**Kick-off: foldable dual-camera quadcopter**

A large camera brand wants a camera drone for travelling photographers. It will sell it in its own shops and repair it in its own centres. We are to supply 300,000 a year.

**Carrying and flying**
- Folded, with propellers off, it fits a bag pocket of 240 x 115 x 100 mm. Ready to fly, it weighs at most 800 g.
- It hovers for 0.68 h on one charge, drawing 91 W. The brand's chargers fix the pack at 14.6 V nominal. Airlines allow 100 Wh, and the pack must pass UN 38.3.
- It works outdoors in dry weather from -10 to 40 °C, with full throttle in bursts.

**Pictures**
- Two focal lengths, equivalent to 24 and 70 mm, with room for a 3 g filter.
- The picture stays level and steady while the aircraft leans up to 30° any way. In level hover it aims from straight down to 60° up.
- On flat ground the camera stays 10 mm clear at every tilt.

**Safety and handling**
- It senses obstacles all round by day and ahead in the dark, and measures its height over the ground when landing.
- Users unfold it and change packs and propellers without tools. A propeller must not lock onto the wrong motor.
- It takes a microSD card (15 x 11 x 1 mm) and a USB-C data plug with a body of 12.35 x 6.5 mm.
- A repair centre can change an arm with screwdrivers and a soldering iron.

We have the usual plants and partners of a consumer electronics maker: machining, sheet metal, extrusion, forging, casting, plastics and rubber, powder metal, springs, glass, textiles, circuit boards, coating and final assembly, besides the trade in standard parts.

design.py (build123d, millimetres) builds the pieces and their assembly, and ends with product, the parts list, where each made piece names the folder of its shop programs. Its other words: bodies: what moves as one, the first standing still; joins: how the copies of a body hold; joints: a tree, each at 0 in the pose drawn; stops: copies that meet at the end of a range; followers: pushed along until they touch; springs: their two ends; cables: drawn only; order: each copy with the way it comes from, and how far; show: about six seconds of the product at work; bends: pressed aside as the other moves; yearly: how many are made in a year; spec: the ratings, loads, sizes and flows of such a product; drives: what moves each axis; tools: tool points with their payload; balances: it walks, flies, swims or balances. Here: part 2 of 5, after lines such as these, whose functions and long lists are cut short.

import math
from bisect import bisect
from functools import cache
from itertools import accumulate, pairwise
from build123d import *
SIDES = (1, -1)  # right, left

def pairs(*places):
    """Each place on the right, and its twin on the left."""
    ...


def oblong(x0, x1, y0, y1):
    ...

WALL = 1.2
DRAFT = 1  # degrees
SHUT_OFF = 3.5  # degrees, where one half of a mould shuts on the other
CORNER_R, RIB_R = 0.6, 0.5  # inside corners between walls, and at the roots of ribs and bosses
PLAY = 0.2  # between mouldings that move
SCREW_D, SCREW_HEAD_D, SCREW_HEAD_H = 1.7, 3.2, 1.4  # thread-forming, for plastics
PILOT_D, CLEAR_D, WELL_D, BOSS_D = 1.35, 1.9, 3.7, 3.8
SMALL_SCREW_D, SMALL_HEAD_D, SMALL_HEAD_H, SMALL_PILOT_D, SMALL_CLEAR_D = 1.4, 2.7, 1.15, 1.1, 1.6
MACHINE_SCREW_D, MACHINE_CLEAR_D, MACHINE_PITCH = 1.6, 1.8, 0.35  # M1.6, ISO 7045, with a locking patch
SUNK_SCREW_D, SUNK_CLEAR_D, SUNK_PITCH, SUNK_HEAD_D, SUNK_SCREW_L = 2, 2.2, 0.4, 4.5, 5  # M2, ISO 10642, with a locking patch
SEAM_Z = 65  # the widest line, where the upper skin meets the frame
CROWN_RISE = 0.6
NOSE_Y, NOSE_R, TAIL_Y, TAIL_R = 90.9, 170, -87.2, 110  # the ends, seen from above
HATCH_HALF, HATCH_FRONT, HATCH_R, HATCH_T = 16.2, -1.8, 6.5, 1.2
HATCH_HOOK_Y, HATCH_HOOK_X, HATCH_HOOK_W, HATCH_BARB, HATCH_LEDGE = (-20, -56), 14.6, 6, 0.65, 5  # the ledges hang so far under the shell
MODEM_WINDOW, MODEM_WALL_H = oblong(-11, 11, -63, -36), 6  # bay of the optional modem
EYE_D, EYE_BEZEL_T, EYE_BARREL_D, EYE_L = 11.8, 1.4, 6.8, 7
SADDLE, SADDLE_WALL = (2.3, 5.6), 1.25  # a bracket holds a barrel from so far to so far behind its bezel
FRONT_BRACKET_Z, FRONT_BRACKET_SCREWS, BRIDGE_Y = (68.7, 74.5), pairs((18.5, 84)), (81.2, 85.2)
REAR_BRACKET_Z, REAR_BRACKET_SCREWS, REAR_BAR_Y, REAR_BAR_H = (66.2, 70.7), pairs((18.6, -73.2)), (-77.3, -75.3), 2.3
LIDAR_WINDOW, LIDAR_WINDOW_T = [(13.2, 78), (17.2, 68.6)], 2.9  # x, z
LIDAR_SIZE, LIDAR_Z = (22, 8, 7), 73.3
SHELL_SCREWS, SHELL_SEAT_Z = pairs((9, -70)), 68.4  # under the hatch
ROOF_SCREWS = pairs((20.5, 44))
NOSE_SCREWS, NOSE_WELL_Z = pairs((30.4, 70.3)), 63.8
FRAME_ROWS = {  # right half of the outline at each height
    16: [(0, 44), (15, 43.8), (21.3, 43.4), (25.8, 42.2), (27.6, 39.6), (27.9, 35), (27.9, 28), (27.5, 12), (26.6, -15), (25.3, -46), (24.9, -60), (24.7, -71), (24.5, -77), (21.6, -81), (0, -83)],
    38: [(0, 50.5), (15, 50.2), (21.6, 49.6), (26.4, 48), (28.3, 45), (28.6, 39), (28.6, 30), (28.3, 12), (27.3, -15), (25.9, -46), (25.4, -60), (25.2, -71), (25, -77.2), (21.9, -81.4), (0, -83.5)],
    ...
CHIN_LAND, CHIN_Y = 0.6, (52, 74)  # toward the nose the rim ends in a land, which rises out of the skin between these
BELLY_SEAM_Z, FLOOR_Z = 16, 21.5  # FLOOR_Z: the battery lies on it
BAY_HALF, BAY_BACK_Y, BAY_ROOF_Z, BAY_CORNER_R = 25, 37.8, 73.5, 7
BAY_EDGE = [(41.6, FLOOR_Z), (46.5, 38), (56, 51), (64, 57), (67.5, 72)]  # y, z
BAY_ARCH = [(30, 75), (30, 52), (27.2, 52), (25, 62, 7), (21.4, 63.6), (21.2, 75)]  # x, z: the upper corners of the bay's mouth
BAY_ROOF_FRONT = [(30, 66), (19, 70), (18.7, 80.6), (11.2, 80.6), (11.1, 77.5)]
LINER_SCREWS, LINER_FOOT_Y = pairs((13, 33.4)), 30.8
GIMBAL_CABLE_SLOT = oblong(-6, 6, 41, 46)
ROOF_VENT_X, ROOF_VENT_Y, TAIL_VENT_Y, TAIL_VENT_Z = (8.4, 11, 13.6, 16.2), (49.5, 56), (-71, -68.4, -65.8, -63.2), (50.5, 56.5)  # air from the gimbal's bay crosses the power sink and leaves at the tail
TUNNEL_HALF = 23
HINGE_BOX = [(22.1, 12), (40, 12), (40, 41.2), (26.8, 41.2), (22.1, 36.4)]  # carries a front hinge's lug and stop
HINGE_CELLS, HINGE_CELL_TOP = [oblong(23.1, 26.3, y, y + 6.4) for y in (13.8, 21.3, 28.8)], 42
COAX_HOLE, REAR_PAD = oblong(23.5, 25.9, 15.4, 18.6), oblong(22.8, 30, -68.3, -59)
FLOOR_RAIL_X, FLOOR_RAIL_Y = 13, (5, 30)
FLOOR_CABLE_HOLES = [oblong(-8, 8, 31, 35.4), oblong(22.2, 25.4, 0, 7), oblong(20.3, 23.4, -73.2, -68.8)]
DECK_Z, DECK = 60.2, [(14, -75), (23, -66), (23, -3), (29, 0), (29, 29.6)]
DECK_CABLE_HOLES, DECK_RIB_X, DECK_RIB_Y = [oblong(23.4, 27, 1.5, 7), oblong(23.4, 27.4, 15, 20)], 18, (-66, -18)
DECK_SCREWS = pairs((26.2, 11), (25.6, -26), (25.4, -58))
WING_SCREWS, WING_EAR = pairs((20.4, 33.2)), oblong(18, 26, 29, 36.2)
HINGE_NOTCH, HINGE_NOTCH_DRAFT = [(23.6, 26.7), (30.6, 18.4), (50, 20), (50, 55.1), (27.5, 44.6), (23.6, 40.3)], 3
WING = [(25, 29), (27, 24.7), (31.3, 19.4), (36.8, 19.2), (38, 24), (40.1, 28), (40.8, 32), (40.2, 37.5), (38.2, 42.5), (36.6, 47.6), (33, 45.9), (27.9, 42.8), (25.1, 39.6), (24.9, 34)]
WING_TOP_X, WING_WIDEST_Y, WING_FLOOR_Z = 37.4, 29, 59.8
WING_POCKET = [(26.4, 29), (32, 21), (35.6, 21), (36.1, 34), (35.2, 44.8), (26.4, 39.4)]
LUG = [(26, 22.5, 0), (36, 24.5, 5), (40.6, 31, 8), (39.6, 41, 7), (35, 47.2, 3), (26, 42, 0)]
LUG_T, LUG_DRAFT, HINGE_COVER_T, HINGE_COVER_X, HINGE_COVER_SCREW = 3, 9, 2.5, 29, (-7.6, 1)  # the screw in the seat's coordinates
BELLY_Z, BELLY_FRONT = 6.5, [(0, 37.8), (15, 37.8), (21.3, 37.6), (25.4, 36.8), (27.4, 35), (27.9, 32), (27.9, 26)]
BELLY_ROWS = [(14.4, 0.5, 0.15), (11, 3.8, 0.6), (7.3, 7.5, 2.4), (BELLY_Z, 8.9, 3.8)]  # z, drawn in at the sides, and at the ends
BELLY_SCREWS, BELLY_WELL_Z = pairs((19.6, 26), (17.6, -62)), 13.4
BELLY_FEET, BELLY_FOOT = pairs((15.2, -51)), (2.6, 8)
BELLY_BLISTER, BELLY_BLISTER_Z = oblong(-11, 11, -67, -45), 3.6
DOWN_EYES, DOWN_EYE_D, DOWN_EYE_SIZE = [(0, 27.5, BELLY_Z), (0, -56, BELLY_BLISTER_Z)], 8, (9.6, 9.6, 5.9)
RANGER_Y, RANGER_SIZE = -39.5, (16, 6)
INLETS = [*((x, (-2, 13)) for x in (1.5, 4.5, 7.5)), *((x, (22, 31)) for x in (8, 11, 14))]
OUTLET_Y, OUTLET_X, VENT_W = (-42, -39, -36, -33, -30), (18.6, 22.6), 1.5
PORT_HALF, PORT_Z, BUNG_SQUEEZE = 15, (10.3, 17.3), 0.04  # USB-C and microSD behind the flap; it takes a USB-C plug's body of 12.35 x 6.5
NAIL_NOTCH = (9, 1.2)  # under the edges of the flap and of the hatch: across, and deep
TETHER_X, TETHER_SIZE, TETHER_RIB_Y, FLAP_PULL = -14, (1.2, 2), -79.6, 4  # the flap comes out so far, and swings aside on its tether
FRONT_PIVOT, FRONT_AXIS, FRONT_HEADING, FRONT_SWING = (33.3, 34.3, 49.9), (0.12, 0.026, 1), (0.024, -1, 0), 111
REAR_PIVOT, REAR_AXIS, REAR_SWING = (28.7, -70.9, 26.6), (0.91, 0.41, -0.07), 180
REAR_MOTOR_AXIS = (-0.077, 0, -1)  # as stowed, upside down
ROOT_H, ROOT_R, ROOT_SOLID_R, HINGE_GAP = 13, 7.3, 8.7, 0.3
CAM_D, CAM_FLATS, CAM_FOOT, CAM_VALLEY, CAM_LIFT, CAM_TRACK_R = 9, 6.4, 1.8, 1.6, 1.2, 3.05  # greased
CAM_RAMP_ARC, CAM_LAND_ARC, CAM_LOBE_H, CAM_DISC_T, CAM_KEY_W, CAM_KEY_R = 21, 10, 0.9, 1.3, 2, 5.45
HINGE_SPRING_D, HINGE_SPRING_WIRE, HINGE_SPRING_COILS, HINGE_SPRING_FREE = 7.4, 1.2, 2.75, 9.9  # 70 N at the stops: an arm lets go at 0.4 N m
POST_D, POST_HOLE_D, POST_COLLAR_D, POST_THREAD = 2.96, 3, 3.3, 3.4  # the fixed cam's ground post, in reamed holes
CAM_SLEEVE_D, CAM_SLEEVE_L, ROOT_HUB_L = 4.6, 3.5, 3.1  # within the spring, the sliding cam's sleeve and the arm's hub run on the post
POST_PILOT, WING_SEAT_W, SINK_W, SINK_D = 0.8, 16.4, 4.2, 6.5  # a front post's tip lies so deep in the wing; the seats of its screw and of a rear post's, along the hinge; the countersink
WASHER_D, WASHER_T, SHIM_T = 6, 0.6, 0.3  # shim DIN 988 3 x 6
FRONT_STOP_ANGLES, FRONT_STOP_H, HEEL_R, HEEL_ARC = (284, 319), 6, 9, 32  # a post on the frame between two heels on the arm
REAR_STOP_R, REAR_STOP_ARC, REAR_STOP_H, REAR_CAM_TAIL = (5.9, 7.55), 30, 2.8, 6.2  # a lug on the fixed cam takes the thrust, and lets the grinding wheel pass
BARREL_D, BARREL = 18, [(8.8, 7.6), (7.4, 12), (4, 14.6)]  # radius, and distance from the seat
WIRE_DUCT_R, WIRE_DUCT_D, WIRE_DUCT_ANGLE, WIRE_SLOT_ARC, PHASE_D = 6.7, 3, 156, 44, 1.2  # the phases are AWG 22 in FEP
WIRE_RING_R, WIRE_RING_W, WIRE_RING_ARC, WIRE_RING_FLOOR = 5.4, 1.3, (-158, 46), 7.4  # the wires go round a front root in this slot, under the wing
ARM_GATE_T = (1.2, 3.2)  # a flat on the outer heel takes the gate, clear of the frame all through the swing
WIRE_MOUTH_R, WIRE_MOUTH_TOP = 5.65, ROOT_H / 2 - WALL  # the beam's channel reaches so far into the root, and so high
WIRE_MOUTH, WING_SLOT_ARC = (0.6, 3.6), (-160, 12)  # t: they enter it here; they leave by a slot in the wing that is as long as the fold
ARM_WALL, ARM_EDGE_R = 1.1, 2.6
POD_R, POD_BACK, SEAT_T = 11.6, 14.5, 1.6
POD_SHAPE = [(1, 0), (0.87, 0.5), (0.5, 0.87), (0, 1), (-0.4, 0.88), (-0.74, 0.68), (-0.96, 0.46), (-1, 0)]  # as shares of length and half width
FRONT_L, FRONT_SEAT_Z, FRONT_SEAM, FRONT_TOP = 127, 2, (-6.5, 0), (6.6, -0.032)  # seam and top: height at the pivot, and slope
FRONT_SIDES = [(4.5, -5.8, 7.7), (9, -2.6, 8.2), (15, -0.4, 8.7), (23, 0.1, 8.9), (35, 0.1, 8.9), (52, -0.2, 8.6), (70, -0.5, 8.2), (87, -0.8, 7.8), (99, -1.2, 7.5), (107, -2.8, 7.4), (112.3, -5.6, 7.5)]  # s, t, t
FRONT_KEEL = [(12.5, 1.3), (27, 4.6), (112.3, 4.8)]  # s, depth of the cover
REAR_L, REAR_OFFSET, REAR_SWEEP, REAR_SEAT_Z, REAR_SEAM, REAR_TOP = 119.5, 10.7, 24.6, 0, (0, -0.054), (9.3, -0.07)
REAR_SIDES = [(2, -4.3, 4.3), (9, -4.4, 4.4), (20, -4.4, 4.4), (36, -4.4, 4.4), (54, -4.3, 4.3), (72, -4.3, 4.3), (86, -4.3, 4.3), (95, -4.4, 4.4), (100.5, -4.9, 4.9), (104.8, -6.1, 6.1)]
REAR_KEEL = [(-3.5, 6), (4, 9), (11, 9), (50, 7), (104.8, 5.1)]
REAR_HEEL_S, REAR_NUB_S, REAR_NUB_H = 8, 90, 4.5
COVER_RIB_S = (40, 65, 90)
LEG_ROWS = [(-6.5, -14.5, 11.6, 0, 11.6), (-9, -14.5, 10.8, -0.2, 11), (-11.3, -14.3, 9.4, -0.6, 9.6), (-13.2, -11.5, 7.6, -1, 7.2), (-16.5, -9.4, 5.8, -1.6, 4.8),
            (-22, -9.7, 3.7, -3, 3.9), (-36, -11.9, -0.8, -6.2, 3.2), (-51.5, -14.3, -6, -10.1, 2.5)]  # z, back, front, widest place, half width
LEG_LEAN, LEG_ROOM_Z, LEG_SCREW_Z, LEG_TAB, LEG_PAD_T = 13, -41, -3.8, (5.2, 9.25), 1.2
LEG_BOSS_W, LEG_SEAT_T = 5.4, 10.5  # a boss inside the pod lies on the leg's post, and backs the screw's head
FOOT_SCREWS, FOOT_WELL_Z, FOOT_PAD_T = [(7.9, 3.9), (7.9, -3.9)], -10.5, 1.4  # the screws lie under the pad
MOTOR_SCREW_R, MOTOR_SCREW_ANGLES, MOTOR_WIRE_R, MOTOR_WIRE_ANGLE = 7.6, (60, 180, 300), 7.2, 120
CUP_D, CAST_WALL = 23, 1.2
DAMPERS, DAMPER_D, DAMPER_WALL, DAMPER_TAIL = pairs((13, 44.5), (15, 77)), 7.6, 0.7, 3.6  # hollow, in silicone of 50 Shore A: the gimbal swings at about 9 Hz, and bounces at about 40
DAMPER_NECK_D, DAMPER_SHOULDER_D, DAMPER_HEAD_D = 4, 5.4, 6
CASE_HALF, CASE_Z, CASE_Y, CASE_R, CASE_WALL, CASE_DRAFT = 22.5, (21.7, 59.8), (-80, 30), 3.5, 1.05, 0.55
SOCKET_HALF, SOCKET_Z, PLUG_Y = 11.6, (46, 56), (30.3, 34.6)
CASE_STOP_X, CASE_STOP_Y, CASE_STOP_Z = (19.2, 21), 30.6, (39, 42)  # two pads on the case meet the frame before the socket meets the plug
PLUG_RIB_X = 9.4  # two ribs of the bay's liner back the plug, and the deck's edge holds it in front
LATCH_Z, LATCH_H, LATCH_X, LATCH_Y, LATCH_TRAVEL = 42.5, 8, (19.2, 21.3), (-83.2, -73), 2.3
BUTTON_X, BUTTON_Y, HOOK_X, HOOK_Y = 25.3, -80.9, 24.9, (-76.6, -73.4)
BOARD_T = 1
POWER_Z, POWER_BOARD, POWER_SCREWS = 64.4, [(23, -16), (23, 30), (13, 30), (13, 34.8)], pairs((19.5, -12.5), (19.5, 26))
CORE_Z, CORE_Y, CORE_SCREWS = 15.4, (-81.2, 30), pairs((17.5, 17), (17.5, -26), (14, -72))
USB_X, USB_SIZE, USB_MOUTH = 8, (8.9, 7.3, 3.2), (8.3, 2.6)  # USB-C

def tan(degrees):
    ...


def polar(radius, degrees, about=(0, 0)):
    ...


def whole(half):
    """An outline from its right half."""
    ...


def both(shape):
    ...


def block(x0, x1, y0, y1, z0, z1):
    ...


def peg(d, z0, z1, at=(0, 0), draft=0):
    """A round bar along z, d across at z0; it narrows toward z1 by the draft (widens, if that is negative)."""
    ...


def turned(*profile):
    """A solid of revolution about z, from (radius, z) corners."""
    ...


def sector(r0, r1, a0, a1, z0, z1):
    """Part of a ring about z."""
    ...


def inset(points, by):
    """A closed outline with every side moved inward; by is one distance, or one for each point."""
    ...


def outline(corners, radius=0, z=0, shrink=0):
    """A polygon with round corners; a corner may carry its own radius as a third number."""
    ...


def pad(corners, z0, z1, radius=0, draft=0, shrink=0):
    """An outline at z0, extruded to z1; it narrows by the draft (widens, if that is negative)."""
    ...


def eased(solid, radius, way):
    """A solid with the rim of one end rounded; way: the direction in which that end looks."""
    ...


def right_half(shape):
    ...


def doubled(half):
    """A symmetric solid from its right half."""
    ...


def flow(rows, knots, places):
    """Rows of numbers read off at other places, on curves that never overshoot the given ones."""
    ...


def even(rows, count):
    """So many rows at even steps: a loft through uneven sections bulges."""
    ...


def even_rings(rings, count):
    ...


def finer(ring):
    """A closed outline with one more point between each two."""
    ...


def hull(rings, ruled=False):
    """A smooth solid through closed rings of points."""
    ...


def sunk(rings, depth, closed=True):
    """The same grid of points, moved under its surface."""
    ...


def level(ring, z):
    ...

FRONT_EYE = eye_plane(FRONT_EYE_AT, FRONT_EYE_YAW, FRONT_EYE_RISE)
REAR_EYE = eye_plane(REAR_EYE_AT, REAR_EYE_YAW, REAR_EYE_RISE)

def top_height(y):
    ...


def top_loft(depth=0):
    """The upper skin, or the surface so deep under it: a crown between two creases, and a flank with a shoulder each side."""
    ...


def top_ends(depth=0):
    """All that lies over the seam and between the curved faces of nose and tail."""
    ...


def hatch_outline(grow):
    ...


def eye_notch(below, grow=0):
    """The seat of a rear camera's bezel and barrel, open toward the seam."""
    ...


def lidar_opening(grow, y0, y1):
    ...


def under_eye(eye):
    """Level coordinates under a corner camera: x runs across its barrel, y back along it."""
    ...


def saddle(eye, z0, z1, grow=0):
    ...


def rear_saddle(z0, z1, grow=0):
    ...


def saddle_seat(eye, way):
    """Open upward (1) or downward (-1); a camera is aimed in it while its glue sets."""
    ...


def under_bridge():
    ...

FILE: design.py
@cache
def make_front_bracket():
    """One casting keeps the front cameras and the LiDAR in line, whatever the skin does."""
    (low, high), top, inner = FRONT_BRACKET_Z, LIDAR_Z + LIDAR_SIZE[2] / 2, LIDAR_SIZE[0] / 2 + 0.3
    (x, y), eye = FRONT_BRACKET_SCREWS[0], under_eye(FRONT_EYE)
    reach, riser = eye.to_local_coords(Vector(x, y)).X, x - BOSS_D / 2 - 0.1
    with BuildPart() as bracket:
        add(both(saddle(FRONT_EYE, high, low)))
        add(both(eye * pad(oblong(EYE_BARREL_D / 2, reach - WELL_D / 2, SADDLE[0] + 0.6, SADDLE[1] - 0.6), high, high - 3.2, draft=1.5)))
        add(both(pad([(inner, BRIDGE_Y[0], 0), (x + 3.4, BRIDGE_Y[0] - 0.2, 0), (x + 2.4, y + 0.6, 1), (x, y + 2.4, 1), (inner, BRIDGE_Y[1], 0)], high, high - CAST_WALL, draft=2)))
        add(pad(oblong(-riser, riser, *BRIDGE_Y), high, top + 1.5, draft=2))
        add([under_bridge(), *both(saddle_seat(FRONT_EYE, 1))], mode=Mode.SUBTRACT)
        add([peg(CLEAR_D, low, high, at) for at in FRONT_BRACKET_SCREWS], mode=Mode.SUBTRACT)
    return bracket.part


@cache
def make_rear_bracket():
    (low, high), (x, y) = REAR_BRACKET_Z, REAR_BRACKET_SCREWS[0]
    reach = under_eye(REAR_EYE).from_local_coords((-EYE_BARREL_D / 2, sum(SADDLE) / 2, 0)).X
    with BuildPart() as bracket:
        add([pad(oblong(-reach, reach, *REAR_BAR_Y), low, low + REAR_BAR_H, draft=2), *both(rear_saddle(low, high))])
        add(both(pad([(x - 2.2, REAR_BAR_Y[1] - 1, 0), (x + 2.2, REAR_BAR_Y[1] - 1, 0), (x + 2.2, y + 2.2, 2), (x - 2.2, y + 2.2, 2)], low, low + CAST_WALL, draft=2)))
        add([*both(saddle_seat(REAR_EYE, -1)), *(peg(CLEAR_D, low, high, at) for at in REAR_BRACKET_SCREWS)], mode=Mode.SUBTRACT)
    return bracket.part


def at_hook(y, profile, width):
    """A profile in x and z drawn along the hatch's slope, drafted at both ends; z = 0 is the ledge that a hook catches."""
    catch, slope = top_height(y) - CROWN_RISE - HATCH_T - WALL - 0.1 - HATCH_LEDGE, top_height(y + 0.5) - top_height(y - 0.5)
    end = lambda way, z: way * (width / 2 + z * tan(DRAFT))
    return Solid.make_loft([Wire.make_polygon([(x, y + end(way, z), catch + z + slope * end(way, z)) for x, z in profile]) for way in SIDES], ruled=True)


@cache
def make_top_hatch():
    x, root = HATCH_HOOK_X, HATCH_LEDGE + 1.9
    hook = [(x - 1.1, root), (x - 0.9, -2.2), (x - 0.1, -2.2), (x + HATCH_BARB, -0.8), (x + HATCH_BARB, 0.2 - HATCH_BARB), (x, 0.2), (x, root)]  # it lets go on a ramp of 45 degrees
    with BuildPart() as hatch:
        add(top_loft())
        add(top_loft(HATCH_T), mode=Mode.SUBTRACT)
        add(hatch_outline(0) & top_ends(), mode=Mode.INTERSECT)
        for y in HATCH_HOOK_Y:
            add(both(at_hook(y, hook, HATCH_HOOK_W)))
            add(both(at_hook(y, oblong(x, x + 3, 0.5, HATCH_LEDGE + WALL + 0.35), HATCH_HOOK_W + 0.6)), mode=Mode.SUBTRACT)  # level, for the slide that forms the barb
    return hatch.part


@cache
def make_lidar_window():
    with BuildPart() as window:
        add(lidar_opening(0, NOSE_Y - LIDAR_WINDOW_T, 95))
        add(peg(2 * NOSE_R, SEAM_Z, 95, (0, NOSE_Y - NOSE_R), 2), mode=Mode.INTERSECT)
    return window.part


# ---------------------------------------------------------------- frame, deck, gimbal bay and belly


@cache
def frame_rings():
    return even_rings([level(finer(whole(half)), z) for z, half in FRAME_ROWS.items()], 18)


@cache
def frame_loft(depth=0):
    """The frame's outside, or the room so deep under it."""
    if not depth:
        return hull(frame_rings())
    rings = sunk(frame_rings(), depth)
    return hull([level(rings[0], BELLY_SEAM_Z - 0.6), *rings[1:-1], level(rings[-1], SEAM_Z + 1.5)])


def chin_land():
    """Under the nose the skin meets the seam at a slant; this band keeps the rim from running out to a feather."""
    ring, (start, full) = finer(whole(FRAME_ROWS[SEAM_Z])), CHIN_Y
    ring = inset(ring, [min(max((full - y) / (full - start), 0), 1) - 0.08 for _, y in ring])
    return hull([level(ring, SEAM_Z), level(inset(ring, CHIN_LAND * tan(SHUT_OFF)), SEAM_Z - CHIN_LAND)], ruled=True)


def on_hinge(corners, h):
    """An outline as seen from above, in the front hinge's own coordinates at this height along its axis."""
    origin, axis = FRONT_HINGE.origin, FRONT_HINGE.z_dir
    spot = lambda x, y: FRONT_HINGE.to_local_coords(Vector(x, y, origin.Z + (h - (x - origin.X) * axis.X - (y - origin.Y) * axis.Y) / axis.Z))
    return [(spot(x, y).X, spot(x, y).Y, *rest) for x, y, *rest in corners]


def above(h):
    """All that lies over this height along the front hinge's axis."""
    return FRONT_HINGE * block(-40, 40, -40, 40, h, 40)


def hinge_notch():
    """The room of a front arm's root and of the deck's wing."""
    return pad(HINGE_NOTCH, 70, 35, draft=HINGE_NOTCH_DRAFT, shrink=-0.4) & above(-ROOT_H / 2 - HINGE_GAP)


def bay_mouth():
    return pad(oblong(-BAY_HALF - 1.3, BAY_HALF + 1.3, BAY_BACK_Y + 0.2, 100), FLOOR_Z, 70, BAY_CORNER_R, -0.6)


def sideways(corners, radius=0):
    """An outline on the rear hinge's face, drawn along x toward the frame's wall, as the mould's slide leaves it."""
    seen = [tuple(REAR_SEAT.from_local_coords(corner))[1:] for corner in corners]
    return Plane.YZ * pad(seen, REAR_PIVOT[0] + 5, TUNNEL_HALF + 0.4, radius, DRAFT, shrink=-0.1)


def rear_boss():
    """The slanted stub that a rear arm turns on."""
    rim, foot = ([REAR_SEAT.from_local_coords(polar(BARREL_D / 2 + grow, a)) for a in range(15, 360, 30)] for grow in (0, 0.3))
    with BuildPart() as boss:
        add(hull([[tuple(p + Vector(1, 0, 0)) for p in rim], [(TUNNEL_HALF - 0.5, p.Y, p.Z) for p in foot]], ruled=True))
        add(REAR_SEAT * block(-20, 20, -20, 20, 0, 20), mode=Mode.SUBTRACT)
    return boss.part.solid()


def front_stop():
    """The post between a front arm's heels; it stands upright, as the mould's core leaves it."""
    first, last = FRONT_STOP_ANGLES
    corners = [FRONT_SEAT.from_local_coords(polar(r, a)) for r, a in ((10.6, first), *((ROOT_R + 0.2, first + (last - first) * k / 3) for k in range(4)), (HEEL_R + 2, last))]
    return pad([*((p.X, p.Y) for p in corners), (corners[0].X, corners[-1].Y - 2)], corners[1].Z - 1, corners[1].Z + FRONT_STOP_H, draft=0.6)


def hinge_cells(grow=0):
    return [pad(cell, FLOOR_Z - WALL - 0.5, HINGE_CELL_TOP + grow, 0.6, 0.6, -grow) for cell in HINGE_CELLS]


def hinge_seats():
    """Slots for the fixed cams, the pocket that cores the rear boss, and the duct for its wires."""
    flat, reach, foot, wire = CAM_FLATS / 2 + 0.05, CAM_D / 2 + 0.2, REAR_STOP_R[1] + 0.2, REAR_SEAT.from_local_coords((0, WIRE_DUCT_R, 0))
    front = Solid.make_loft([outline(oblong(-flat, flat, -reach - lean, reach + 0.3), 0.5, w) for w, lean in ((-CAM_FOOT, 0), (1, 0.4))], ruled=True)
    rear = sideways(oblong(-foot, REAR_CAM_TAIL + 1.1, -flat - 0.2, flat), 0.5) & REAR_SEAT * block(-20, 20, -20, 20, -CAM_FOOT, 1)
    pocket = sideways(oblong(4.4, 7, -flat + 0.3, flat - 0.5), 0.6) & block(TUNNEL_HALF + 4, 40, -90, -50, 0, 50)
    return [FRONT_SEAT * front, rear, pocket, Plane.YZ * peg(WIRE_DUCT_D, TUNNEL_HALF - 1, 35, (wire.Y, wire.Z), -DRAFT)]


def hinge_holes():
    """For the screws of the fixed cams and of the covers; drilled, as no core can lean these ways."""
    tip, r = SUNK_HEAD_D / 2 - SINK_W, SINK_D / 2
    sink = turned((0, tip), (r, tip - r), (r, -11), (0, -11))
    return [FRONT_SEAT * peg(MACHINE_CLEAR_D, 1, -LUG_T - 1), FRONT_SEAT * peg(SMALL_PILOT_D, 1, -LUG_T - 1, HINGE_COVER_SCREW), REAR_SEAT * peg(SUNK_CLEAR_D, 1, -8), REAR_SEAT * sink]


def tail_vents():
    return [Plane.YZ * pad(oblong(y - VENT_W / 2, y + VENT_W / 2, *TAIL_VENT_Z), TUNNEL_HALF, 31, 0.6, -DRAFT) for y in TAIL_VENT_Y]


def latch_window(inner, outer):
    return block(inner, outer, HOOK_Y[0] - PLAY, HOOK_Y[1] + PLAY, LATCH_Z - LATCH_H / 2 - 0.3, LATCH_Z + LATCH_H / 2 + 0.3)


@cache
def frame_half():
    """The right half of the frame, as moulded."""
    seat = -ROOT_H / 2 - HINGE_GAP
    rail = [(FLOOR_RAIL_Y[0] - 8, FLOOR_Z - 0.1), (FLOOR_RAIL_Y[1], FLOOR_Z - 0.1), *((y, CASE_Z[0] + case_taper(y) - PLAY) for y in FLOOR_RAIL_Y[::-1])]
    belly_bosses = [peg(BOSS_D, BELLY_WELL_Z + WALL, FLOOR_Z - 0.5, at, -DRAFT) for at in BELLY_SCREWS[::2]]
    with BuildPart() as room:
        add(right_half(frame_loft(WALL)))
        add(block(-40, 40, -95, 95, 0, FLOOR_Z), mode=Mode.SUBTRACT)
        fillet(room.faces().sort_by(Axis.Z)[0].edges().sort_by(Axis.X)[1:], CORNER_R)
        for _, y in DECK_SCREWS[::2]:  # posts under the deck, which also guide the battery
            add(pad(oblong(CASE_HALF - case_taper(y) + PLAY, 40, y - 2.15, y + 2.15), FLOOR_Z - 1, DECK_Z, 1.5, 0.6), mode=Mode.SUBTRACT)
        add(pad(HINGE_BOX, 46, FLOOR_Z - 1, draft=-0.6) - above(seat), mode=Mode.SUBTRACT)
        add(peg(BOSS_D + 0.2, DECK_Z, FLOOR_Z - 1, WING_SCREWS[0], -0.6), mode=Mode.SUBTRACT)
        add(pad(oblong(*CASE_STOP_X, CASE_STOP_Y + 0.04, WING_SCREWS[0][1]), CASE_STOP_Z[1] + 0.5, FLOOR_Z - 1, draft=-0.6), mode=Mode.SUBTRACT)
        add(pad(REAR_PAD, REAR_PIVOT[2] + BARREL_D / 2, FLOOR_Z - 1, 0.5, -0.6), mode=Mode.SUBTRACT)  # behind the rear cam's slot
        add(peg(WELL_D + 2, SEAM_Z, 50, NOSE_SCREWS[0], -DRAFT), mode=Mode.SUBTRACT)
        add(Plane.YZ * pad(rail, FLOOR_RAIL_X, FLOOR_RAIL_X + 1), mode=Mode.SUBTRACT)
    with BuildPart() as underside:
        ring = inset(finer(whole(FRAME_ROWS[BELLY_SEAM_Z])), 1)
        add(right_half(hull([level(ring, BELLY_SEAM_Z - 1), level(inset(ring, 0.12), FLOOR_Z - WALL)], ruled=True)))
        fillet(underside.faces().sort_by(Axis.Z)[-1].edges().sort_by(Axis.X)[1:], CORNER_R)
        add(pad(oblong(-40, 40, BAY_BACK_Y - WALL, 60), 10, 30, draft=-DRAFT), mode=Mode.SUBTRACT)
        add([*(peg(BOSS_D, CORE_Z + BOARD_T, FLOOR_Z, at, -DRAFT) for at in (CORE_SCREWS + LINER_SCREWS)[::2]), *belly_bosses], mode=Mode.SUBTRACT)
        fillet(underside.edges().filter_by(GeomType.CIRCLE).group_by(Axis.Z)[-1], RIB_R)
    with BuildPart() as frame:
        add(right_half(frame_loft()))
        add(right_half(chin_land()))
        add(rear_boss())
        add(FRONT_HINGE * pad(on_hinge(LUG, seat), seat + 1, seat - LUG_T, draft=LUG_DRAFT))
        add([room.part, underside.part], mode=Mode.SUBTRACT)
        add(belly_bosses)  # they reach down past the seam
        add([pad(oblong(-BAY_HALF - 1.3, BAY_HALF + 1.3, BAY_BACK_Y, 100), FLOOR_Z + 0.5, 10, BAY_CORNER_R, -DRAFT), bay_mouth() - facing(BAY_ARCH, BAY_EDGE[-1][0], 105),
             pad(oblong(-TUNNEL_HALF, TUNNEL_HALF, -95, -74), FLOOR_Z, 70, draft=-0.6)], mode=Mode.SUBTRACT)
        add([hinge_notch(), eye_notch(-1), port_notch(0)], mode=Mode.SUBTRACT)
        add(front_stop())
        add([*hinge_seats(), *hinge_cells(), *tail_vents(), latch_window(TUNNEL_HALF - 1, 27)], mode=Mode.SUBTRACT)
        add([*(pad(hole, FLOOR_Z - 2, FLOOR_Z + 1, 1) for hole in FLOOR_CABLE_HOLES), pad(COAX_HOLE, HINGE_CELL_TOP - 1, 47, 0.8)], mode=Mode.SUBTRACT)
        add([*(peg(PILOT_D, DECK_Z, DECK_Z - 4.5, at) for at in (DECK_SCREWS + WING_SCREWS)[::2]), *(peg(PILOT_D, 10, FLOOR_Z - 0.6, at) for at in (BELLY_SCREWS + CORE_SCREWS)[::2]),
             peg(PILOT_D, 10, FLOOR_Z, LINER_SCREWS[0]), peg(WELL_D, NOSE_WELL_Z, 50, NOSE_SCREWS[0], -DRAFT) + peg(CLEAR_D, 60, 70, NOSE_SCREWS[0])], mode=Mode.SUBTRACT)
    return frame.part


@cache
def make_frame():
    with BuildPart() as frame:
        add(frame_half())
        for hole in hinge_holes():
            add(hole, mode=Mode.SUBTRACT)
        add(doubled(frame.part), mode=Mode.REPLACE)
    return frame.part


def wing():
    """The lug over a front arm's root, which shows as a bulge under the shell."""
    h = ROOT_H / 2 + HINGE_GAP
    low = [(x, y, FRONT_HINGE.origin.Z + h - 0.5 - (x - FRONT_HINGE.origin.X) * FRONT_HINGE.z_dir.X - (y - FRONT_HINGE.origin.Y) * FRONT_HINGE.z_dir.Y) for x, y in finer(WING)]
    high = [(min(x, WING_TOP_X - (y - WING_WIDEST_Y) ** 2 / 400), y) for x, y in finer(inset(WING, 0.2))]
    return hull([low, level(high, SEAM_Z - 0.1)], ruled=True) & above(h)


def wing_slot(grow=0):
    """The wires' way up through a wing, upright as the mould leaves it."""
    middle = FRONT_SEAT.from_local_coords((0, 0, (ROOT_END + WING_SEAT_W) / 2))
    arc = (angle - 90 for angle in WING_SLOT_ARC)
    return sector(WIRE_RING_R - PHASE_D + 0.2 - grow, WIRE_RING_R + PHASE_D - 0.2 + grow, *arc, middle.Z - 4, WING_FLOOR_Z + 0.5).translate((middle.X, middle.Y))

@cache
def deck_moulding():
    top = DECK_Z + WALL
    with BuildPart() as deck:
        add(pad(whole(DECK), DECK_Z, top, 1.5))
        add([ear for x, y in DECK_SCREWS[2::2] for ear in both(pad(oblong(x - 6, x + 2.3, y - 2.5, y + 2.5), DECK_Z, top, 2.2))])
        add(pad(oblong(-SOCKET_HALF, SOCKET_HALF, DECK[-1][1] - 1, PLUG_Y[0] - 0.1), DECK_Z, top))
        add(both(wing()) + both(pad(WING_EAR, DECK_Z, top, 0.6)))
        for x, y in WING_SCREWS[:1]:  # a gusset each side of the screw carries the wing
            gusset = [(x - 2, top - 0.5), (x + 5.4, top - 0.5), (x + 5.4, SEAM_Z - 0.4), (x + 3.6, SEAM_Z - 0.4), (x - 2, top + 0.6)]
            add([copy for way in SIDES for copy in both(facing(gusset, y + way * (WELL_D / 2 + 0.1), y + way * (WELL_D / 2 + 0.9)))])
        add(both(eased(pad(WING_POCKET, SEAM_Z, WING_FLOOR_Z, 1.2, DRAFT), RIB_R, (0, 0, -1))), mode=Mode.SUBTRACT)
        add([*both(FRONT_SEAT * peg(POST_HOLE_D + 0.3, ROOT_END, post_top(False), draft=8)), *both(FRONT_SEAT * peg(SCREW_HEAD_D + 0.2, WING_SEAT_W, WING_SEAT_W + 8)), *both(wing_slot())], mode=Mode.SUBTRACT)
        add([peg(BOSS_D, POWER_Z, DECK_Z + 0.5, at, -DRAFT) for at in POWER_SCREWS] + [peg(BOSS_D, SHELL_SEAT_Z, DECK_Z + 0.5, at, -DRAFT) for at in SHELL_SCREWS])
        fillet(deck.edges(Select.NEW), RIB_R)
        add(pad(MODEM_WINDOW, top - 0.5, top + MODEM_WALL_H, 2, DRAFT, shrink=-1.2) - pad(MODEM_WINDOW, top - 0.2, top + MODEM_WALL_H + 1, 2, -DRAFT))
        fillet(deck.edges(Select.NEW), CORNER_R)
        add([Plane.YZ * pad(oblong(*DECK_RIB_Y, top - 0.5, top + 1.5), x - 0.4, x + 0.4) for x in (-DECK_RIB_X, DECK_RIB_X)])
        add([peg(PILOT_D, 50, 70, at) for at in POWER_SCREWS] + [peg(PILOT_D, top + 1, 70, at) for at in SHELL_SCREWS] + [peg(CLEAR_D, 50, 70, at) for at in DECK_SCREWS + WING_SCREWS], mode=Mode.SUBTRACT)
        add([copy for hole in DECK_CABLE_HOLES for copy in both(pad(hole, DECK_Z - 1, top + 1, 1))], mode=Mode.SUBTRACT)
    return deck.part


@cache
def make_deck():
    with BuildPart() as deck:
        add(deck_moulding())
        add(both(FRONT_SEAT * peg(MACHINE_CLEAR_D, ROOT_END, WING_SEAT_W + 1)), mode=Mode.SUBTRACT)  # drilled, as no core can lean that way
    return deck.part


def bay(grow):
    """The gimbal's bay, open below and in front."""
    return eased(pad(oblong(-BAY_HALF, BAY_HALF, BAY_BACK_Y, 130), FLOOR_Z - 2, BAY_ROOF_Z + grow, BAY_CORNER_R, 0.6, shrink=-min(grow, 1)), CORNER_R + grow, (0, 0, 1))


def behind_edge(shift=0):
    """All that lies behind and over the side walls' sloping edge."""
    return Plane.YZ * pad([(20, FLOOR_Z + shift), *((y - shift, z + shift) for y, z in BAY_EDGE), (90, BAY_EDGE[-1][1] + shift), (90, 110), (20, 110)], -60, 60)


@cache
def make_bay_liner():
    with BuildPart() as liner:
        add(bay(WALL))
        add(both(pad(oblong(PLUG_RIB_X - 0.45, PLUG_RIB_X + 0.45, PLUG_Y[1] + 0.2, BAY_BACK_Y + 0.3), SOCKET_Z[1], FLOOR_Z - 1, draft=-0.55)))
        fillet(liner.edges(Select.NEW), RIB_R)
        add([pad(oblong(x - 3, x + 3, LINER_FOOT_Y, BAY_BACK_Y), FLOOR_Z, FLOOR_Z + WALL, 1) for x, _ in LINER_SCREWS])
        add(bay(0), mode=Mode.SUBTRACT)
        add(behind_edge(), mode=Mode.INTERSECT)
        add(pad([(-30, 95), *((-x, y) for x, y in BAY_ROOF_FRONT), *BAY_ROOF_FRONT[::-1], (30, 95)], 60, 80, draft=-DRAFT), mode=Mode.SUBTRACT)
        add([peg(CLEAR_D, 70, 80, at) for at in ROOF_SCREWS] + [peg(CLEAR_D, 20, 24, at) for at in LINER_SCREWS], mode=Mode.SUBTRACT)
        add([peg(DAMPER_NECK_D, 70, 80, at) for at in DAMPERS] + [pad(GIMBAL_CABLE_SLOT, 70, 80, 2)], mode=Mode.SUBTRACT)
        add([pad(oblong(x - VENT_W / 2, x + VENT_W / 2, *ROOF_VENT_Y), BAY_ROOF_Z - 0.1, 80, 0.6) for x, in pairs(*zip(ROOF_VENT_X))], mode=Mode.SUBTRACT)
    return liner.part


def belly_body(depth=0):
    """The belly's outside, or the room so deep within it."""
    ring = inset(finer(whole([*BELLY_FRONT, *FRAME_ROWS[BELLY_SEAM_Z][len(BELLY_FRONT):]])), depth)
    rows = [(BELLY_SEAM_Z + bool(depth), 0, 0), *((z + depth * k / (len(BELLY_ROWS) - 1), side, end) for k, (z, side, end) in enumerate(BELLY_ROWS))]
    half, (back, front) = ring[len(ring) // 4][0], (FRAME_ROWS[BELLY_SEAM_Z][-1][1], BELLY_FRONT[0][1])
    rings = [[(x * (1 - side / half), y - end * (2 * y - back - front) / (front - back), z) for x, y in ring] for z, side, end in even(rows, 9)]
    blister = pad(BELLY_BLISTER, BELLY_Z + depth + 0.5, BELLY_BLISTER_Z + depth, 6, 35, shrink=depth * 0.6)
    return hull(rings) + (eased(blister, CORNER_R, (0, 0, -1)) if depth else blister)


def port_notch(grow):
    return facing(whole([(PORT_HALF, PORT_Z[0], 1), (PORT_HALF + 0.2, BELLY_SEAM_Z, 0), (PORT_HALF + 0.1, PORT_Z[1], 1)]), -79, -90, shrink=-grow)


def nail_notch(edge, y, grow=0):
    """Room for a fingernail under an edge at the tail, from this y aft."""
    across, deep = NAIL_NOTCH
    return pad(oblong(-across / 2, across / 2, -95, y), edge - deep - grow, edge + 3, 0.8, -3, -grow)


def tether(width, y0, y1, grow=0):
    """A length of the flap's tether, which runs in a slot under the core board."""
    return block(TETHER_X - width / 2 - grow, TETHER_X + width / 2 + grow, y0, y1, CORE_Z - 0.15 - TETHER_SIZE[1] - grow, CORE_Z - 0.15)


@cache
def make_belly_cover():
    with BuildPart() as room:
        add(belly_body(WALL))
        add([peg(WELL_D + 2, BELLY_WELL_Z + WALL, 0, at, -DRAFT) for at in BELLY_SCREWS], mode=Mode.SUBTRACT)
    with BuildPart() as belly:
        add(belly_body())
        add([pad(oblong(x - BELLY_FOOT[0] / 2, x + BELLY_FOOT[0] / 2, y - BELLY_FOOT[1] / 2, y + BELLY_FOOT[1] / 2), 0, BELLY_Z + 1, 1, -7) for x, y in BELLY_FEET])
        add(room.part, mode=Mode.SUBTRACT)
        add(pad(oblong(TETHER_X - 2.2, TETHER_X + 1.8, TETHER_RIB_Y - 0.9, TETHER_RIB_Y), CORE_Z - 0.6, BELLY_Z, draft=-DRAFT) & belly_body(WALL / 2))
        add(tether(TETHER_SIZE[0], CORE_Y[0] + 0.2, TETHER_RIB_Y + 1, 0.15), mode=Mode.SUBTRACT)
        add([peg(WELL_D, BELLY_WELL_Z, 0, at, -DRAFT) + peg(CLEAR_D, 10, 20, at) for at in BELLY_SCREWS], mode=Mode.SUBTRACT)
        add([peg(DOWN_EYE_D, 0, 10, (x, y)) for x, y, _ in DOWN_EYES] + [port_notch(0), nail_notch(PORT_Z[0], -79)], mode=Mode.SUBTRACT)
        add(pad(oblong(-RANGER_SIZE[0] / 2, RANGER_SIZE[0] / 2, RANGER_Y - RANGER_SIZE[1] / 2, RANGER_Y + RANGER_SIZE[1] / 2), 0, 10, 2), mode=Mode.SUBTRACT)
        add([pad(oblong(x - VENT_W / 2, x + VENT_W / 2, *span), 0, 10, 0.6) for x, span in pairs(*INLETS)], mode=Mode.SUBTRACT)
        add([copy for y in OUTLET_Y for copy in both(pad(oblong(*OUTLET_X, y - VENT_W / 2, y + VENT_W / 2), 15, 5, 0.6, -DRAFT))], mode=Mode.SUBTRACT)
    return belly.part


@cache
def make_port_flap():
    middle, ring = CORE_Z - USB_SIZE[2] / 2, finer(whole(FRAME_ROWS[BELLY_SEAM_Z]))
    with BuildPart() as flap:
        add(port_notch(-0.05))
        add(hull([level(inset(ring, 0.2), PORT_Z[0] - 1), level(ring, PORT_Z[1] + 1)], ruled=True), mode=Mode.INTERSECT)  # its lower edge stands out as a lip
        add(block(-20, 20, CORE_Y[0], 0, 0, 20), mode=Mode.SUBTRACT)
        add(facing(oblong(USB_X - USB_MOUTH[0] / 2, USB_X + USB_MOUTH[0] / 2, middle - USB_MOUTH[1] / 2, middle + USB_MOUTH[1] / 2), CORE_Y[0], CORE_Y[0] + 1.4, 1.1, shrink=-BUNG_SQUEEZE))  # a bung for the USB-C socket
        knob = TETHER_RIB_Y + FLAP_PULL + 0.03
        add([tether(TETHER_SIZE[0], CORE_Y[0], knob), tether(TETHER_SIZE[0] + 1.6, knob, knob + 1.2)])
    return flap.part


@cache
def make_hinge_cover(side=1):
    """Hides the screw under a front hinge; in the seat's coordinates."""
    seat, wall = -ROOT_H / 2 - HINGE_GAP, on_hinge([(HINGE_COVER_X, 60), (HINGE_COVER_X, 10), (0, 10), (0, 60)], -ROOT_H / 2 - LUG_T)
    r = WELL_D / 2 + 0.25
    with BuildPart() as cover:
        add(pad(on_hinge(LUG, seat), -LUG_T, -LUG_T - HINGE_COVER_T, draft=20, shrink=(LUG_T + 1) * tan(LUG_DRAFT)))
        add([pad(wall, 0, -10), peg(2 * r, -LUG_T, -LUG_T - SCREW_HEAD_H), peg(SMALL_CLEAR_D, 0, -10, HINGE_COVER_SCREW),
             peg(SMALL_HEAD_D + 0.4, -LUG_T - 1, -10, HINGE_COVER_SCREW)], mode=Mode.SUBTRACT)
        if side < 0:
            mirror(about=Plane.XZ, mode=Mode.REPLACE)
    return cover.part


# ---------------------------------------------------------------- folds


def frame_of(origin, x_way, z_way):
    z = Vector(z_way).normalized()
    return Plane(origin, x_dir=Vector(x_way) - z * z.dot(Vector(x_way)), z_dir=z)


FRONT_HINGE = frame_of(FRONT_PIVOT, FRONT_HEADING, FRONT_AXIS)  # the right front arm's own coordinates
FRONT_SEAT = FRONT_HINGE.offset(-ROOT_H / 2 - HINGE_GAP)  # z runs along a hinge, from the face that carries it
REAR_HINGE = frame_of(REAR_PIVOT, REAR_AXIS, REAR_MOTOR_AXIS)  # the right rear arm's own coordinates: x is the hinge
REAR_SEAT = Plane(REAR_PIVOT, x_dir=REAR_HINGE.y_dir, z_dir=REAR_HINGE.x_dir)
REAR_BEAM = Location((REAR_OFFSET, 0, 0), (0, 0, REAR_SWEEP - 90))  # s and t within the rear arm
CAM_RISE = CAM_LIFT / 2  # at both stops the lobes stand half way up the ramps, and press the arm home
CAM_TOP = CAM_VALLEY + CAM_RISE + CAM_LOBE_H + CAM_DISC_T  # the spring's seat
ROOT_END = HINGE_GAP + ROOT_H
FRONT_CAM_TURN = 90 - FRONT_SWING / 2
CAM_RAMP_SPREAD = CAM_RAMP_ARC / CAM_LIFT  # degrees a mm


def hump(r0, r1, top_arc, z0, z1):
    """Part of a ring about z, centred on x: top_arc wide at z1, with a helical ramp at each end down to z0."""
    fan = lambda arc, z: Wire.make_polygon([(*polar(r, arc * u), z) for r, way in ((r0 - 0.4, 1), (1.4 * r1, -1)) for u in (-0.5, -0.25, 0, 0.25, 0.5)[::way]])
    return Solid.make_loft([fan(top_arc + 2 * abs(z1 - z0) * CAM_RAMP_SPREAD, z0), fan(top_arc, z1)], ruled=True) & turned(*oblong(r0, r1, z0, z1))


def post_top(rear):
    return ROOT_END if rear else ROOT_END + SHIM_T + POST_PILOT


def cam_threads(rear):
    """Diameter, mouth and floor of the tapped holes in a fixed cam's foot and in its post."""
    return [(SUNK_SCREW_D if rear else MACHINE_SCREW_D, -CAM_FOOT, POST_THREAD - CAM_FOOT), (MACHINE_SCREW_D, post_top(rear), post_top(rear) - POST_THREAD)]


@cache
def make_fixed_cam(rear):
    """Two tracks, one for each lobe, so that the crest can be as long as the fold needs. The foot is screwed into a slot of the frame, and the arm turns on the rim and on the post."""
    crest, top, tip, r = (REAR_SWING if rear else FRONT_SWING) - CAM_RAMP_ARC - CAM_LAND_ARC, CAM_VALLEY + CAM_LIFT, post_top(rear), POST_D / 2
    with BuildPart() as cam:
        add(peg(CAM_D, -CAM_FOOT, CAM_VALLEY))
        add([block(-CAM_D, CAM_D, way * CAM_FLATS / 2, way * CAM_D, 0, -CAM_FOOT) for way in SIDES], mode=Mode.SUBTRACT)
        add([hump(CAM_TRACK_R, CAM_D / 2, crest, CAM_VALLEY, top), hump(1, CAM_TRACK_R + 0.02, crest, CAM_VALLEY, top).rotate(Axis.Z, 180)])
        add(turned((0, 0), (POST_COLLAR_D / 2, 0), (POST_COLLAR_D / 2, top), (r, top), (r, tip - 0.2), (r - 0.2, tip), (0, tip)))
        if rear:
            add(peg(2 * REAR_STOP_R[1], -CAM_FOOT, 0) & block(-CAM_D, REAR_CAM_TAIL, -CAM_FLATS / 2, CAM_FLATS / 2, -CAM_FOOT, 0))
            add(sector(*REAR_STOP_R, 180 - REAR_STOP_ARC / 2, 180 + REAR_STOP_ARC / 2, 0, REAR_STOP_H))
        add([peg(*thread) for thread in cam_threads(rear)], mode=Mode.SUBTRACT)
    return cam.part


@cache
def make_sliding_cam():
    """Its outer lobe lies on x, its inner one opposite, and its keys along y. The sleeve keeps it square on the post."""
    disc, r = CAM_TOP - CAM_DISC_T, CAM_D / 2 - 0.1
    with BuildPart() as cam:
        with BuildSketch(Plane.XY.offset(disc)):
            Circle(r)
            RectangleRounded(CAM_KEY_W, 2 * CAM_KEY_R, 0.3)
        extrude(amount=CAM_DISC_T)
        add(peg(CAM_SLEEVE_D, CAM_TOP, CAM_TOP + CAM_SLEEVE_L, draft=0.6))
        add([hump(CAM_TRACK_R + 0.15, r, CAM_LAND_ARC, disc, disc - CAM_LOBE_H), hump(POST_COLLAR_D / 2 + 0.1, CAM_TRACK_R - 0.15, CAM_LAND_ARC, disc, disc - CAM_LOBE_H).rotate(Axis.Z, 180)])
        Hole(POST_HOLE_D / 2)
    return cam.part


def coil(outer, wire, length):
    with BuildPart() as spring:
        with BuildSketch():
            Circle(outer / 2)
            Circle(outer / 2 - wire, mode=Mode.SUBTRACT)
        extrude(amount=length)
    return spring.part


def make_hinge_spring():
    return coil(HINGE_SPRING_D, HINGE_SPRING_WIRE, ROOT_END - WALL - CAM_TOP)


def make_shim():
    return coil(WASHER_D, (WASHER_D - POST_HOLE_D) / 2, SHIM_T)


def make_hinge_washer():
    return coil(WASHER_D, (WASHER_D - MACHINE_CLEAR_D) / 2, WASHER_T)


def root_bore(keys, reach):
    """What a cartridge needs in an arm's root, along z from the seat; keys: the angle of its keyways, and reach their radius."""
    key, end = pad(oblong(-reach, reach, -CAM_KEY_W / 2 - 0.1, CAM_KEY_W / 2 + 0.1), 0, CAM_TOP + CAM_LIFT, 0.3, 0.6), ROOT_END - WALL
    spring = peg(HINGE_SPRING_D + 0.45, 0, end, draft=0.6) - peg(CAM_SLEEVE_D + 0.2, end, end - ROOT_HUB_L, draft=DRAFT)
    return [peg(CAM_D + 0.1, 0, CAM_TOP + CAM_LIFT - 0.2, draft=0.55) + spring + key.rotate(Axis.Z, keys), peg(POST_HOLE_D, 0, ROOT_END + 3)]


# ---------------------------------------------------------------- arms


def beam_outline(sides, length, root):
    """An arm from above: round its root, out along one side, round the pod and back. With each point."""
    pod = [(length + u * (POD_R if u > 0 else POD_BACK), v * POD_R, 0.3 + 0.6 * max(-u, 0)) for u, v in POD_SHAPE[:-2]]
    return [*root, *((s, t, 1) for s, t, _ in sides), *((s, -t, edge) for s, t, edge in pod[:0:-1]), *pod, *((s, t, 1) for s, _, t in sides[::-1])]


def beam(points, seam, top, depth=0):
    """An arm above its seam, or the room so deep within it: drafted sides, and a round top edge."""
    rings = []
    for rise, edge in ((0, 0), (0.2, 0.025), (0.4, 0.055), (0.58, 0.09), (0.73, 0.15), (0.85, 0.27), (0.93, 0.46), (0.98, 0.72), (1, 1)):
        ring = inset(points, [depth + edge * (ARM_EDGE_R - 0.6 * depth) * roundness + 0.15 * rise for _, _, roundness in points])
        low, high = (lambda s: seam[0] + seam[1] * s - 0.5 * depth), (lambda s: top[0] + top[1] * s - depth)
        rings.append([(s, t, low(s) + (high(s) - low(s)) * rise) for s, t, _ in ring])
    return hull(rings)


def keel(sides, depths, seam, span, inward=0, lift=0):
    """An arm below its seam, between two places along it."""
    stations = [span[0] + (span[1] - span[0]) * k / 15 for k in range(16)]
    widths, deeps = (flow([row[1:] for row in rows], [row[0] for row in rows], [max(s, rows[0][0]) for s in stations]) for rows in (sides, depths))
    sections = []
    for s, (t0, t1), (deep,) in zip(stations, widths, deeps):
        top, deep = seam[0] + seam[1] * s + lift, max(deep - inward + lift, 0.3)
        r, lean = min(ARM_EDGE_R - 0.6 * inward, 0.6 * deep), deep * tan(2.5)
        sections.append(Plane.YZ * outline([(t0 + inward, top, 0), (t0 + inward + lean, top - deep, r), (t1 - inward - lean, top - deep, r), (t1 - inward, top, 0)], z=s))
    return Solid.make_loft(sections)


def motor_holes(length, seat):
    places = [polar(MOTOR_SCREW_R, a, (length, 0)) for a in MOTOR_SCREW_ANGLES]
    return [peg(2 * POD_R + 1.6, seat, seat + 6, (length, 0), -25), *(peg(MACHINE_CLEAR_D, seat + 1, seat - SEAT_T - 0.1, at) for at in places),
            peg(WIRE_DUCT_D, seat + 1, seat - SEAT_T - 0.1, polar(MOTOR_WIRE_R, MOTOR_WIRE_ANGLE, (length, 0)))]


FRONT_POINTS = [(s, t, 0.15 if (s, t) == FRONT_SIDES[0][:2] else edge)  # a full shoulder under the wing keeps a wall round the wires' ring
                for s, t, edge in beam_outline(FRONT_SIDES, FRONT_L, [(*polar(ROOT_R, a), 0.1) for a in range(90, 271, 30)])]
REAR_POINTS = beam_outline(REAR_SIDES, REAR_L, [(-2.5, 3.9, 0.8), (-5.4, 2.2, 0.7), (-6, -0.5, 0.7), (-5, -3, 0.7), (-2, -4.1, 0.8)])


def wire_ring(grow=0):
    """The slot round a front root, from above; in the seat's coordinates."""
    half, top, (first, last) = WIRE_RING_W / 2 + grow, ROOT_END + 1, WIRE_RING_ARC
    ring = turned((WIRE_RING_R - half, WIRE_RING_FLOOR - grow), (WIRE_RING_R + half, WIRE_RING_FLOOR - grow), (WIRE_RING_R + half + 0.08, top), (WIRE_RING_R - half - 0.08, top))
    return ring - pad([polar(r, a) for r, a in ((2, last), (10, last), (14, 90), (14, 150), (10, 360 + first), (2, 360 + first), (2, 120))], top + 1, 0, draft=-0.6, shrink=0.1 + grow)


def wire_mouth():
    """Where the beam's channel enters a front root."""
    return pad(oblong(2, ROOT_SOLID_R + 1.2, *WIRE_MOUTH), WIRE_MOUTH_TOP, -7, draft=-SHUT_OFF) - peg(2 * WIRE_MOUTH_R, -7, 8, draft=-0.6)


@cache
def make_front_arm(side=1):
    seat = -ROOT_H / 2 - HINGE_GAP
    with BuildPart() as room:
        add(beam(FRONT_POINTS, FRONT_SEAM, FRONT_TOP, ARM_WALL))
        add([peg(2 * ROOT_SOLID_R, -8, 8, draft=-0.7), peg(2 * POD_R + 4, FRONT_SEAT_Z - SEAT_T, 8, (FRONT_L, 0), -20)], mode=Mode.SUBTRACT)
        add([pad(oblong(FRONT_L - LEG_BOSS_W / 2, FRONT_L + LEG_BOSS_W / 2, *sorted((way * (LEG_TAB[1] + 0.1), way * POD_R))), FRONT_SEAM[0] - 0.6, 2, draft=-0.6) for way in SIDES], mode=Mode.SUBTRACT)
        add(wire_mouth())
    with BuildPart() as arm:
        add(beam(FRONT_POINTS, FRONT_SEAM, FRONT_TOP))
        for start in (FRONT_STOP_ANGLES[0] - FRONT_SWING - HEEL_ARC, FRONT_STOP_ANGLES[1]):  # the heels
            corners = [polar(r, start + HEEL_ARC * u) for r, u in ((ROOT_R - 1, 0), (HEEL_R, 0), (HEEL_R, 0.5), (HEEL_R, 1), (ROOT_R - 1, 1))]
            add(pad(corners, -ROOT_H / 2, seat + FRONT_STOP_H, draft=0.6))
        add(pad(oblong(-HEEL_R, 1 - ROOT_R, *ARM_GATE_T), -ROOT_H / 2, seat + FRONT_STOP_H, draft=0.6))
        add(room.part, mode=Mode.SUBTRACT)
        add([cut.translate((0, 0, seat)) for cut in root_bore(FRONT_CAM_TURN + 90, CAM_KEY_R + 0.15)] + [peg(2 * ROOT_R + 4, ROOT_H / 2, 8)], mode=Mode.SUBTRACT)
        add(wire_ring().translate((0, 0, seat)), mode=Mode.SUBTRACT)
        add(motor_holes(FRONT_L, FRONT_SEAT_Z), mode=Mode.SUBTRACT)
        for way in SIDES:  # seats of the leg's screws
            add(Plane.XZ * (peg(CLEAR_D, way * 8, way * 14, (FRONT_L, LEG_SCREW_Z)) + peg(WELL_D - 0.3, way * LEG_SEAT_T, way * 14, (FRONT_L, LEG_SCREW_Z))), mode=Mode.SUBTRACT)
        if side < 0:
            mirror(about=Plane.XZ, mode=Mode.REPLACE)
    return arm.part


def barrel():
    with BuildPart() as dome:
        with BuildSketch(Plane.XZ):
            with BuildLine():
                Polyline(BARREL[0], (BARREL_D / 2, HINGE_GAP), (0, HINGE_GAP), (0, BARREL[-1][1]), BARREL[-1])
                ThreePointArc(*BARREL)
            make_face()
        revolve(axis=Axis.Z)
    return Plane.YZ * dome.part


def wire_slot(grow=0):
    """From the ring in a rear barrel to the beam; the wires lie side by side in it."""
    rim = lambda r, way: [polar(r, WIRE_DUCT_ANGLE + way * WIRE_SLOT_ARC * k / 4) for k in range(-2, 3)]
    return pad([*rim(WIRE_DUCT_R + 0.9, 1), *rim(WIRE_DUCT_R - 0.8, -1)], 6, 15 + grow, draft=0.6, shrink=-grow)


@cache
def make_rear_arm(side=1):
    with BuildPart() as room:
        add(beam(REAR_POINTS, REAR_SEAM, REAR_TOP, ARM_WALL))
        add([pad(oblong(-20, REAR_HEEL_S, -10, 10), -3, 12, draft=-DRAFT), peg(2 * POD_R + 4, REAR_SEAT_Z - SEAT_T, 8, (REAR_L, 0), -20)], mode=Mode.SUBTRACT)
        add([peg(BOSS_D - 0.3, -8, 1, (REAR_L + s, t), -DRAFT) for s, t in FOOT_SCREWS], mode=Mode.SUBTRACT)
    with BuildPart() as heel:
        add(keel(REAR_SIDES, REAR_KEEL, REAR_SEAM, (REAR_KEEL[0][0] - 0.5, REAR_HEEL_S + 1), 0.12, 0.5))
        add(pad(oblong(REAR_KEEL[0][0], REAR_HEEL_S - 0.1, -10, 10), 1, -12, draft=DRAFT), mode=Mode.INTERSECT)
    with BuildPart() as blank:
        add([beam(REAR_POINTS, REAR_SEAM, REAR_TOP), heel.part])
        add(room.part, mode=Mode.SUBTRACT)
        add(motor_holes(REAR_L, REAR_SEAT_Z) + [peg(PILOT_D, -9, REAR_SEAT_Z - SEAT_T + 0.3, (REAR_L + s, t)) for s, t in FOOT_SCREWS], mode=Mode.SUBTRACT)
    with BuildPart() as arm:
        add([REAR_BEAM * blank.part, barrel()])
        add(REAR_BEAM * pad(oblong(REAR_HEEL_S - 1.6, REAR_HEEL_S + 2, -2.2, 2.2), 5, -12, 0.5, -DRAFT), mode=Mode.SUBTRACT)  # the wires turn into the beam here
        ring = turned((WIRE_DUCT_R - 1, 0), (WIRE_DUCT_R + 1.2, 0), (WIRE_DUCT_R + 0.95, 8), (WIRE_DUCT_R - 0.9, 9.6))  # room for the wires and the lug to swing
        stop = pad([polar(r, a) for r, a in ((4, REAR_STOP_ARC / 2), (10, REAR_STOP_ARC / 2), (10, 70), (4, 70))], 0, 10, draft=-0.6, shrink=0.04)
        hollows = [*root_bore(0, WIRE_DUCT_R), ring - stop, wire_slot(), peg(WASHER_D + 0.6, ROOT_END, 20, draft=-2)]
        for hollow in hollows:
            add(Plane.YZ * hollow, mode=Mode.SUBTRACT)
        if side < 0:
            mirror(about=Plane.XZ, mode=Mode.REPLACE)
    return arm.part


def arm_cover(sides, depths, seam, span, hollow_from):
    """The trough that closes an arm; tongues on its cross ribs rise into the arm and locate it."""
    level_at = lambda s: seam[0] + seam[1] * s
    with BuildPart() as room:
        add(keel(sides, depths, seam, (hollow_from - 1, span[1]), ARM_WALL, 1))
        add(pad(oblong(hollow_from, span[1] - ARM_WALL, -20, 20), seam[0] + 2, -20, draft=DRAFT), mode=Mode.INTERSECT)
        add([pad(oblong(s - 0.4, s + 0.4, -20, 20), level_at(s) + 2, -20, draft=-0.7) for s in COVER_RIB_S], mode=Mode.SUBTRACT)
    with BuildPart() as cover:
        add(keel(sides, depths, seam, (span[0] - 0.5, span[1] + 0.5)))
        add(pad(oblong(*span, -20, 20), seam[0] + 2, -20, draft=DRAFT), mode=Mode.INTERSECT)
        add(room.part, mode=Mode.SUBTRACT)
        for s in COVER_RIB_S:
            t0, t1 = flow([row[1:] for row in sides], [row[0] for row in sides], [s])[0]
            add(pad(oblong(s - 0.4, s + 0.4, t0 + ARM_WALL + 0.35, t1 - ARM_WALL - 0.35), level_at(s) + 1.2, level_at(s) - 0.3))
    return cover.part


@cache
def make_front_arm_cover(side=1):
    with BuildPart() as cover:
        add(arm_cover(FRONT_SIDES, FRONT_KEEL, FRONT_SEAM, (FRONT_KEEL[0][0], FRONT_L - POD_BACK - 0.1), FRONT_KEEL[0][0] + 4))
        if side < 0:
            mirror(about=Plane.XZ, mode=Mode.REPLACE)
    return cover.part


@cache
def make_rear_arm_cover():
    floor = REAR_SEAM[1] * REAR_NUB_S - REAR_KEEL[-1][1]
    with BuildPart() as cover:
        add(arm_cover(REAR_SIDES, REAR_KEEL, REAR_SEAM, (REAR_HEEL_S + 0.1, REAR_L - POD_BACK - 0.1), REAR_HEEL_S + 1.2))
        add(pad(oblong(REAR_NUB_S - 2, REAR_NUB_S + 2, -1, 1), floor - REAR_NUB_H, floor + 0.3, 0.9, -12))
    return cover.part


def boot(rows, slope=0, count=40):
    """A leg or foot under a pod, or the room within it; slope: that of the seam which it meets."""
    rings = []
    for k, (z, back, front, widest, half) in enumerate(even(rows, count)):
        ring = [(widest + u * (front - widest if u > 0 else widest - back), v * half) for u, v in [*POD_SHAPE, *((u, -v) for u, v in POD_SHAPE[-2:0:-1])]]
        rings.append([(s, t, z + slope * s * (1 - k / (count - 1)) ** 2) for s, t in ring])
    return hull(rings)


def leg_at(z):
    """Where the leg's middle lies at this height."""
    _, back, front, *_ = flow(LEG_ROWS[::-1], [row[0] for row in LEG_ROWS[::-1]], [z])[0]
    return (back + front) / 2


def leaning(z):
    """Coordinates along the leg, upward, at this height."""
    return Plane((leg_at(z), 0, z), x_dir=(1, 0, -tan(LEG_LEAN)), z_dir=(tan(LEG_LEAN), 0, 1))

def leg_tab(way):
    """A post inside the leg's rim that rises into the pod and takes a screw."""
    lean = Plane((0, 0, LEG_SCREW_Z), x_dir=(1, 0, -tan(LEG_LEAN)), z_dir=(tan(LEG_LEAN), 0, 1))
    return lean * pad(oblong(-1.9, 1.9, *sorted(way * t for t in LEG_TAB)), 2, -14, 0.6, -0.6)
